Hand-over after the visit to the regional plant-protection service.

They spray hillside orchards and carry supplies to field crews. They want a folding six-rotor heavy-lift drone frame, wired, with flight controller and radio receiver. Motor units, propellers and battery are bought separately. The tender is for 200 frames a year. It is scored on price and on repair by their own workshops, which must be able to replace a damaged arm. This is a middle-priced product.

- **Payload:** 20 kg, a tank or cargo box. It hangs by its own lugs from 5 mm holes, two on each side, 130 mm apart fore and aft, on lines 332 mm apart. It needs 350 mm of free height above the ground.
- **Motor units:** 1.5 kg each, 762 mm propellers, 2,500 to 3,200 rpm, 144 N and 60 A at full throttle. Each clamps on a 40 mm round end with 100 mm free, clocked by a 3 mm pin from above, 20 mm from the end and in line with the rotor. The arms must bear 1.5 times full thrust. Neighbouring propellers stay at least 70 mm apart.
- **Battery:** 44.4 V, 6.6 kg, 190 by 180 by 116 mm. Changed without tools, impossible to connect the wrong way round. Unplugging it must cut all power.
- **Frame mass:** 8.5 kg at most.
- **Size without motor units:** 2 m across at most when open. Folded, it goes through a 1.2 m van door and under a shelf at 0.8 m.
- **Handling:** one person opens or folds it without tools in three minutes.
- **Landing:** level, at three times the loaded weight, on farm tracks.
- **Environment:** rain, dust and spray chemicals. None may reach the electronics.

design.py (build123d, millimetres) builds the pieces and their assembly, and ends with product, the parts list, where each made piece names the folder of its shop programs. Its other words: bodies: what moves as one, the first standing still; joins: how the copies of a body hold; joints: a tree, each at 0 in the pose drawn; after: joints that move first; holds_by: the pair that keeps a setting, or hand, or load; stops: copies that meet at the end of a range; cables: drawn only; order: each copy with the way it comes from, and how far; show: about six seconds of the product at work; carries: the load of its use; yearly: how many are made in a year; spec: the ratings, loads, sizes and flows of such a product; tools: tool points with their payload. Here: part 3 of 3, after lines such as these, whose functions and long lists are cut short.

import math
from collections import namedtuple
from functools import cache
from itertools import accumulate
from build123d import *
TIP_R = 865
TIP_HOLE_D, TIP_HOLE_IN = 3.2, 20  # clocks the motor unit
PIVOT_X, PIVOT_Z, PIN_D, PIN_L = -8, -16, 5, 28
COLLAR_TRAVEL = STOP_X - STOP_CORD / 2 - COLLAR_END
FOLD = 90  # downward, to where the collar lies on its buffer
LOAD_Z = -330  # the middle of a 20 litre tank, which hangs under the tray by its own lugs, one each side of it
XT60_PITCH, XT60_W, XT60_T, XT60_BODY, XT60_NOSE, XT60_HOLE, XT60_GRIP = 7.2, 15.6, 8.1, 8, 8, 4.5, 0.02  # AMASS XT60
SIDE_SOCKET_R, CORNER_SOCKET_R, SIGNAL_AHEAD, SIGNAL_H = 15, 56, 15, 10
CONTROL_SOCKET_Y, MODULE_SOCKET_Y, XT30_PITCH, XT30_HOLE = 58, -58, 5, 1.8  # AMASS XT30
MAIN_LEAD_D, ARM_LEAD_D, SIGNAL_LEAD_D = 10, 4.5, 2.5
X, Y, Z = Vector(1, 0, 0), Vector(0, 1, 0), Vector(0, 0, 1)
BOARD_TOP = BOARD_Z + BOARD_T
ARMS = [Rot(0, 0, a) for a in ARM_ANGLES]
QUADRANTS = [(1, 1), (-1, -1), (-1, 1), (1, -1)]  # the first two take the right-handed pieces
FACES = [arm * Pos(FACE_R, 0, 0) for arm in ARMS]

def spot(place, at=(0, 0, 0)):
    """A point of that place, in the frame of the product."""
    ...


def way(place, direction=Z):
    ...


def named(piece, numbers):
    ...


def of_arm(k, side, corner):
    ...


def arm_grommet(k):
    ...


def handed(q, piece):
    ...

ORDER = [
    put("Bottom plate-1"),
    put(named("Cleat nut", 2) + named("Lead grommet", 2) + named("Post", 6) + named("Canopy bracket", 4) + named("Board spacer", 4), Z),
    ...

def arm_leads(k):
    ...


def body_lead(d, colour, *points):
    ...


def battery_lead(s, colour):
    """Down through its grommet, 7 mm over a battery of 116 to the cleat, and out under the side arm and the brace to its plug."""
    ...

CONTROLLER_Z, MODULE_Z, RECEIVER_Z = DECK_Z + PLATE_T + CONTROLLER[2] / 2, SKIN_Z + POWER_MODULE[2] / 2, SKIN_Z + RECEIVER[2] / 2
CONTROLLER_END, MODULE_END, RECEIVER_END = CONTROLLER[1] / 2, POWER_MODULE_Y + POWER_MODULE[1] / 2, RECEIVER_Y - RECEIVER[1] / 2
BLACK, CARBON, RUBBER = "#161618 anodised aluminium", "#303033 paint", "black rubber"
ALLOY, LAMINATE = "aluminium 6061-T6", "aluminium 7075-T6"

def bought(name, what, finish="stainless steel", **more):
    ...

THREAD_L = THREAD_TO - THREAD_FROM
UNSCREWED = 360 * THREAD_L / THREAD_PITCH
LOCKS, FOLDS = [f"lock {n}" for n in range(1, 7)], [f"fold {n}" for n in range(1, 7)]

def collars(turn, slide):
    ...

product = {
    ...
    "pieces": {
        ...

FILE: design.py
        **bought("Strap screw", "ISO4762 M3x12"), **bought("Brace bolt", "ISO7380 M4x30"), **bought("Brace nut", "ISO10511 M4"),
        **bought("Socket screw", "ISO4762 M6x14"), **bought("Socket bolt", "ISO7380 M4x35"), **bought("Holder bolt", "ISO4762 M4x40"),
        **bought("Socket nut", "ISO10511 M4"), **bought("Leg cap screw", "ISO4762 M3x16"), **bought("Bar end screw", "ISO7380 M5x12"),
        **bought("Plug screw", "ISO7380 M4x12"), **bought("Rail screw", "ISO7380 M5x25"), **bought("Tray bolt", "ISO7380 M4x25"),
        **bought("Tray nut", "ISO10511 M4"), **bought("Board screw", "ISO7380 M3x16"), **bought("Board nut", "ISO10511 M3"),
        **bought("Cleat screw", "ISO7380 M3x20"), **bought("Cleat nut", "CLINCH M3"),
        **bought("Board spacer", "nylon spacer 7 x 3.2 x 6", "black plastic", material="PA6", grams=0.2),
        **bought("Lead grommet", "cable grommet 10 x 15 for 2 mm sheet", RUBBER, material="rubber EPDM", grams=1),
        **bought("Damper", "hollow silicone damper ball 15 x 12, 30 Shore A, 0.7 N/mm", RUBBER, material="silicone", grams=0.8),
        **bought("Plus plug", "10 mm anti-spark bullet socket, red sleeve, 200 A, 400 A for 30 s", "#b3202c plastic", material="PA6", grams=22),
        **bought("Minus plug", "10 mm shrouded bullet pin, black sleeve, 200 A, 400 A for 30 s", "black plastic", material="PA6", grams=20),
        **bought("Motor socket", "XT60 board socket 60 A", "yellow plastic", material="PA6", grams=3.5),
        **bought("Motor plug", "XT60 cable plug 60 A", "yellow plastic", material="PA6", grams=3.5),
        **bought("Tip socket", "XT60 cable socket 60 A with signal contacts", "yellow plastic", material="PA6", grams=4),
        **bought("Signal connector", "JST XH header with its plug, 3 poles", "white plastic", material="PA6", grams=0.6),
        **bought("Controller connector", "JST XH header with its plug, 8 poles", "white plastic", material="PA6", grams=1.4),
        **bought("Module connector", "XT30 board socket with its plug, 15 A", "yellow plastic", material="PA6", grams=2),
        **bought("Flight controller", "flight controller with IMU and barometer, 5 V 3 W", "dark grey paint", material=ALLOY, grams=85),
        **bought("Power module", "power module with voltage sensor, 60 V in, 5 V 3 A out", "dark grey paint", material=ALLOY, grams=40),
        **bought("Receiver", "2.4 GHz radio receiver with S.BUS, 5 V 0.5 W", "black plastic", material="ABS", grams=15),
    },
    "bodies": {
        "frame": ["Bottom plate-1"],
        # A tip socket only lies in its tube, on its leads, and is drawn out to plug a motor in
        **{f"arm {k + 1}": [*[f"{piece}-{k + 1}" for piece in ("Outer sleeve", "Outer tube", "Outer nut ring", "Joint seal", "Stop ring", "Tip socket", "Tip bung")],
                            *named("Hinge bush", (2 * k, 2 * k + 1)), *named("Disc spring", (2 * k, 2 * k + 1)), f"Lead guide-{2 * k + 2}",
                            *named("Outer sleeve screw", range(4 * k, 4 * k + 4))] for k in range(6)},
        **{f"collar {k + 1}": [f"Lock collar-{k + 1}"] for k in range(6)},
    },
    # Screws in tapped holes go in with thread locker, but for the canopy's, which their rubber washers brake.
    # Bolts at the braces' pivots and across the slit sockets are drawn tight; those across the bonded ends and saddles hold them while the epoxy sets, and stay.
    "joins": [
        *[[of_arm(k, "Side tube", "Corner tube"), f"Inner sleeve-{k + 1}", "glue"] for k in range(6)],  # epoxy
        *[[f"Outer tube-{n}", f"Outer sleeve-{n}", "glue"] for n in range(1, 7)],
        *[[f"Hinge bush-{n + 1}", f"Outer sleeve-{n // 2 + 1}", "press"] for n in range(12)],  # the fork shuts their flanges in
        *[[f"Inner nut ring-{k + 1}", of_arm(k, "Side tube", "Corner tube"), "glue"] for k in range(6)],
        *[[f"Outer nut ring-{n}", f"Outer tube-{n}", "glue"] for n in range(1, 7)],
        *[[f"Tip bung-{n}", f"Outer tube-{n}", "press"] for n in range(1, 7)],
        *[[rubber, of_arm(k, "Side tube", "Corner tube"), "press"] for k in range(6) for rubber in (arm_grommet(k), f"Root bung-{k + 1}")],
        *[[pin, f"Root saddle-{k + 1}", "press"] for k in range(6) for pin in (f"Arm key-{k + 1}", *named("Root dowel", (2 * k, 2 * k + 1)))],
        *[[f"Brace-{q + 1}", part, "glue"] for q in range(4) for part in (*named("Brace end", (2 * q, 2 * q + 1)), handed(q, "saddle"))],
        *[[f"Socket pin-{n}", f"Tube socket-{n}", "press"] for n in range(1, 9)],
        *[[f"Bar plug-{n + 1}", (named("Cross bar", 2) + named("Tray rail", 2))[n // 2], "glue"] for n in range(8)],
        *[[f"Cleat nut-{n}", "Bottom plate-1", "press"] for n in (1, 2)], *[[f"Lead grommet-{n}", "Bottom plate-1", "snap"] for n in (1, 2)],
        *[[f"Damper-{n}", plate, "snap"] for n in range(1, 5) for plate in ("Top plate-1", "Controller plate-1")],
        ["Canopy seal-1", "Bottom plate-1", "glue"], *[[f"Battery pad-{n}", "Tray-1", "glue"] for n in (1, 2)],  # self-adhesive
        *[[f"Skid coupler-{q + 1}", part, "glue"] for q, (sx, _) in enumerate(QUADRANTS) for part in (handed(q, "leg"), f"Skid-{1 if sx > 0 else 2}")],
        *[[f"Foam foot-{q + 1}", handed(q, "leg"), "press"] for q in range(4)],
        *[[plug, "Plug holder-1", "glue"] for plug in ("Plus plug-1", "Minus plug-1")],  # epoxy
        *[[part, "Distribution board-1", "solder"]
          for part in named("Motor socket", 6) + named("Signal connector", 6) + ["Controller connector-1", "Module connector-1"]],
        *[[f"Motor plug-{n}", f"Motor socket-{n}", "press"] for n in range(1, 7)],  # held by their sprung contacts, and pulled by hand
        # These three sit on double-sided foam tape
        ["Flight controller-1", "Controller plate-1", "glue"], ["Power module-1", "Top plate-1", "glue"], ["Receiver-1", "Top plate-1", "glue"],
    ],
    # The frame is sold with no drives: folds and locks are worked by hand, and the buyer clamps motor units on the tube ends.
    "joints": [
        *[{"name": FOLDS[k], "type": "hinge", "on": "frame", "moves": f"arm {k + 1}", "at": spot(FACES[k], (PIVOT_X, 0, PIVOT_Z)), "axis": way(ARMS[k], Y),
           "range": [0, FOLD], "after": {LOCKS[k] + ".slide": COLLAR_TRAVEL},
           "holds_by": [f"Lock collar-{k + 1}", f"Inner sleeve-{k + 1}"]} for k in range(6)],
        # A collar is a greased union nut. On its own arm it turns and slides; its thread is on the frame's inner sleeve.
        # Five turns take it 10 mm off that thread; it then slides 30 mm to its stop ring, and folds with the arm.
        *[{"name": LOCKS[k], "type": "turn-slide", "on": f"arm {k + 1}", "moves": f"collar {k + 1}", "at": spot(FACES[k]), "axis": way(ARMS[k], X),
           "range": [0, COLLAR_TRAVEL], "holds_by": [f"Lock collar-{k + 1}", f"Joint seal-{k + 1}"]} for k in range(6)],
    ],
    "stops": [
        *[{"joint": FOLDS[k], "at": 0, "between": [f"Outer sleeve-{k + 1}", f"Inner sleeve-{k + 1}"]} for k in range(6)],
        *[{"joint": FOLDS[k], "at": FOLD, "between": [f"Lock collar-{k + 1}", f"Fold buffer-{k + 1}"]} for k in range(6)],
        *[{"joint": LOCKS[k] + ".slide", "at": at, "between": [f"Lock collar-{k + 1}", f"{stop}-{k + 1}"]}
          for k in range(6) for at, stop in ((0, "Outer sleeve"), (COLLAR_TRAVEL, "Stop ring"))],
    ],
    # Battery rail, 44.4 V (50.4 V full), 136 A in hover and 360 A at full throttle: a keyed pair of 10 mm bullets (200 A, 400 A for 30 s),
    #   25 mm2 silicone leads (1.2 K a second at 360 A) and the distribution board, which is laid out for 360 A.
    #   The largest motor units that fit have 762 mm rotors. Each takes 23 A in hover and 60 A at its full thrust of 144 N, 1.9 times its share of 46 kg,
    #   through two XT60 pairs (60 A) and two 12 AWG leads. As is usual on such aircraft this rail has no fuse, whose blowing would drop the craft.
    #   The power module takes 0.3 A, through a 2 A fuse on the board and the XT30 pair.
    # 5 V rail, 3 A: from the power module to the flight controller, and from there to the receiver.
    # Signals: receiver to flight controller by S.BUS; six throttle channels by an 8-core lead to the board, and a 3-core lead down each arm.
    # Stop: the pilot disarms by radio; pulling the battery plugs cuts everything.
    "cables": [
        battery_lead(1, "red"), battery_lead(-1, "black"),
        *[cable for k in range(6) for cable in arm_leads(k)],
        body_lead(3.5, "grey", ((0, CONTROL_SOCKET_Y, BOARD_TOP + SIGNAL_H), Z), ((0, CONTROL_SOCKET_Y, CONTROLLER_Z - 15), Z),
                  ((0, CONTROL_SOCKET_Y - 15, CONTROLLER_Z), -Y), ((0, CONTROLLER_END, CONTROLLER_Z), -Y)),
        *[body_lead(2, colour, ((x, MODULE_SOCKET_Y, BOARD_TOP + 2 * XT60_BODY), Z), ((x, MODULE_SOCKET_Y, MODULE_Z - 14), Z),
                    ((x, MODULE_SOCKET_Y - 14, MODULE_Z), -Y), ((x, MODULE_END, MODULE_Z), -Y))
          for x, colour in ((XT30_PITCH / 2, "red"), (-XT30_PITCH / 2, "black"))],
        body_lead(3, "grey", ((12, MODULE_END, MODULE_Z), Y), ((12, -CONTROLLER_END, CONTROLLER_Z), Y)),
        body_lead(SIGNAL_LEAD_D, "white", ((8, RECEIVER_END, RECEIVER_Z), -Y), ((14, CONTROLLER_END, CONTROLLER_Z), -Y)),
    ],
    "order": ORDER,
    "show": [
        {"move": collars(UNSCREWED, THREAD_L), "seconds": 1},
        {"move": collars(UNSCREWED, COLLAR_TRAVEL), "seconds": 0.5},
        {"move": dict.fromkeys(FOLDS, FOLD), "seconds": 1.5},
        {"move": dict.fromkeys(FOLDS, 0), "seconds": 1.5},
        {"move": collars(UNSCREWED, THREAD_L), "seconds": 0.5},
        {"move": collars(0, 0), "seconds": 1},
    ],
    "carries": [{"on": ["Side rail-1", "Side rail-2"], "newtons": 200}, {"on": named("Battery pad", 2), "newtons": 65}],  # 20 kg of load, and the battery
    "tools": [{"on": "Side rail-1", "at": spot(Pos(0, 0, LOAD_Z)), "payload_kg": 20}],
    "spec": {
        "size": [2 * TIP_R, None, None],
        "grams": 8500,
        "volts": 44.4,
        "loads": [{"on": "Outer tube-1", "newtons": 216, "way": [0, 0, 1], "at": spot(ARMS[0], X * (TIP_R - TIP_HOLE_IN))}],  # 1.5 times a rotor's full thrust
    },
}
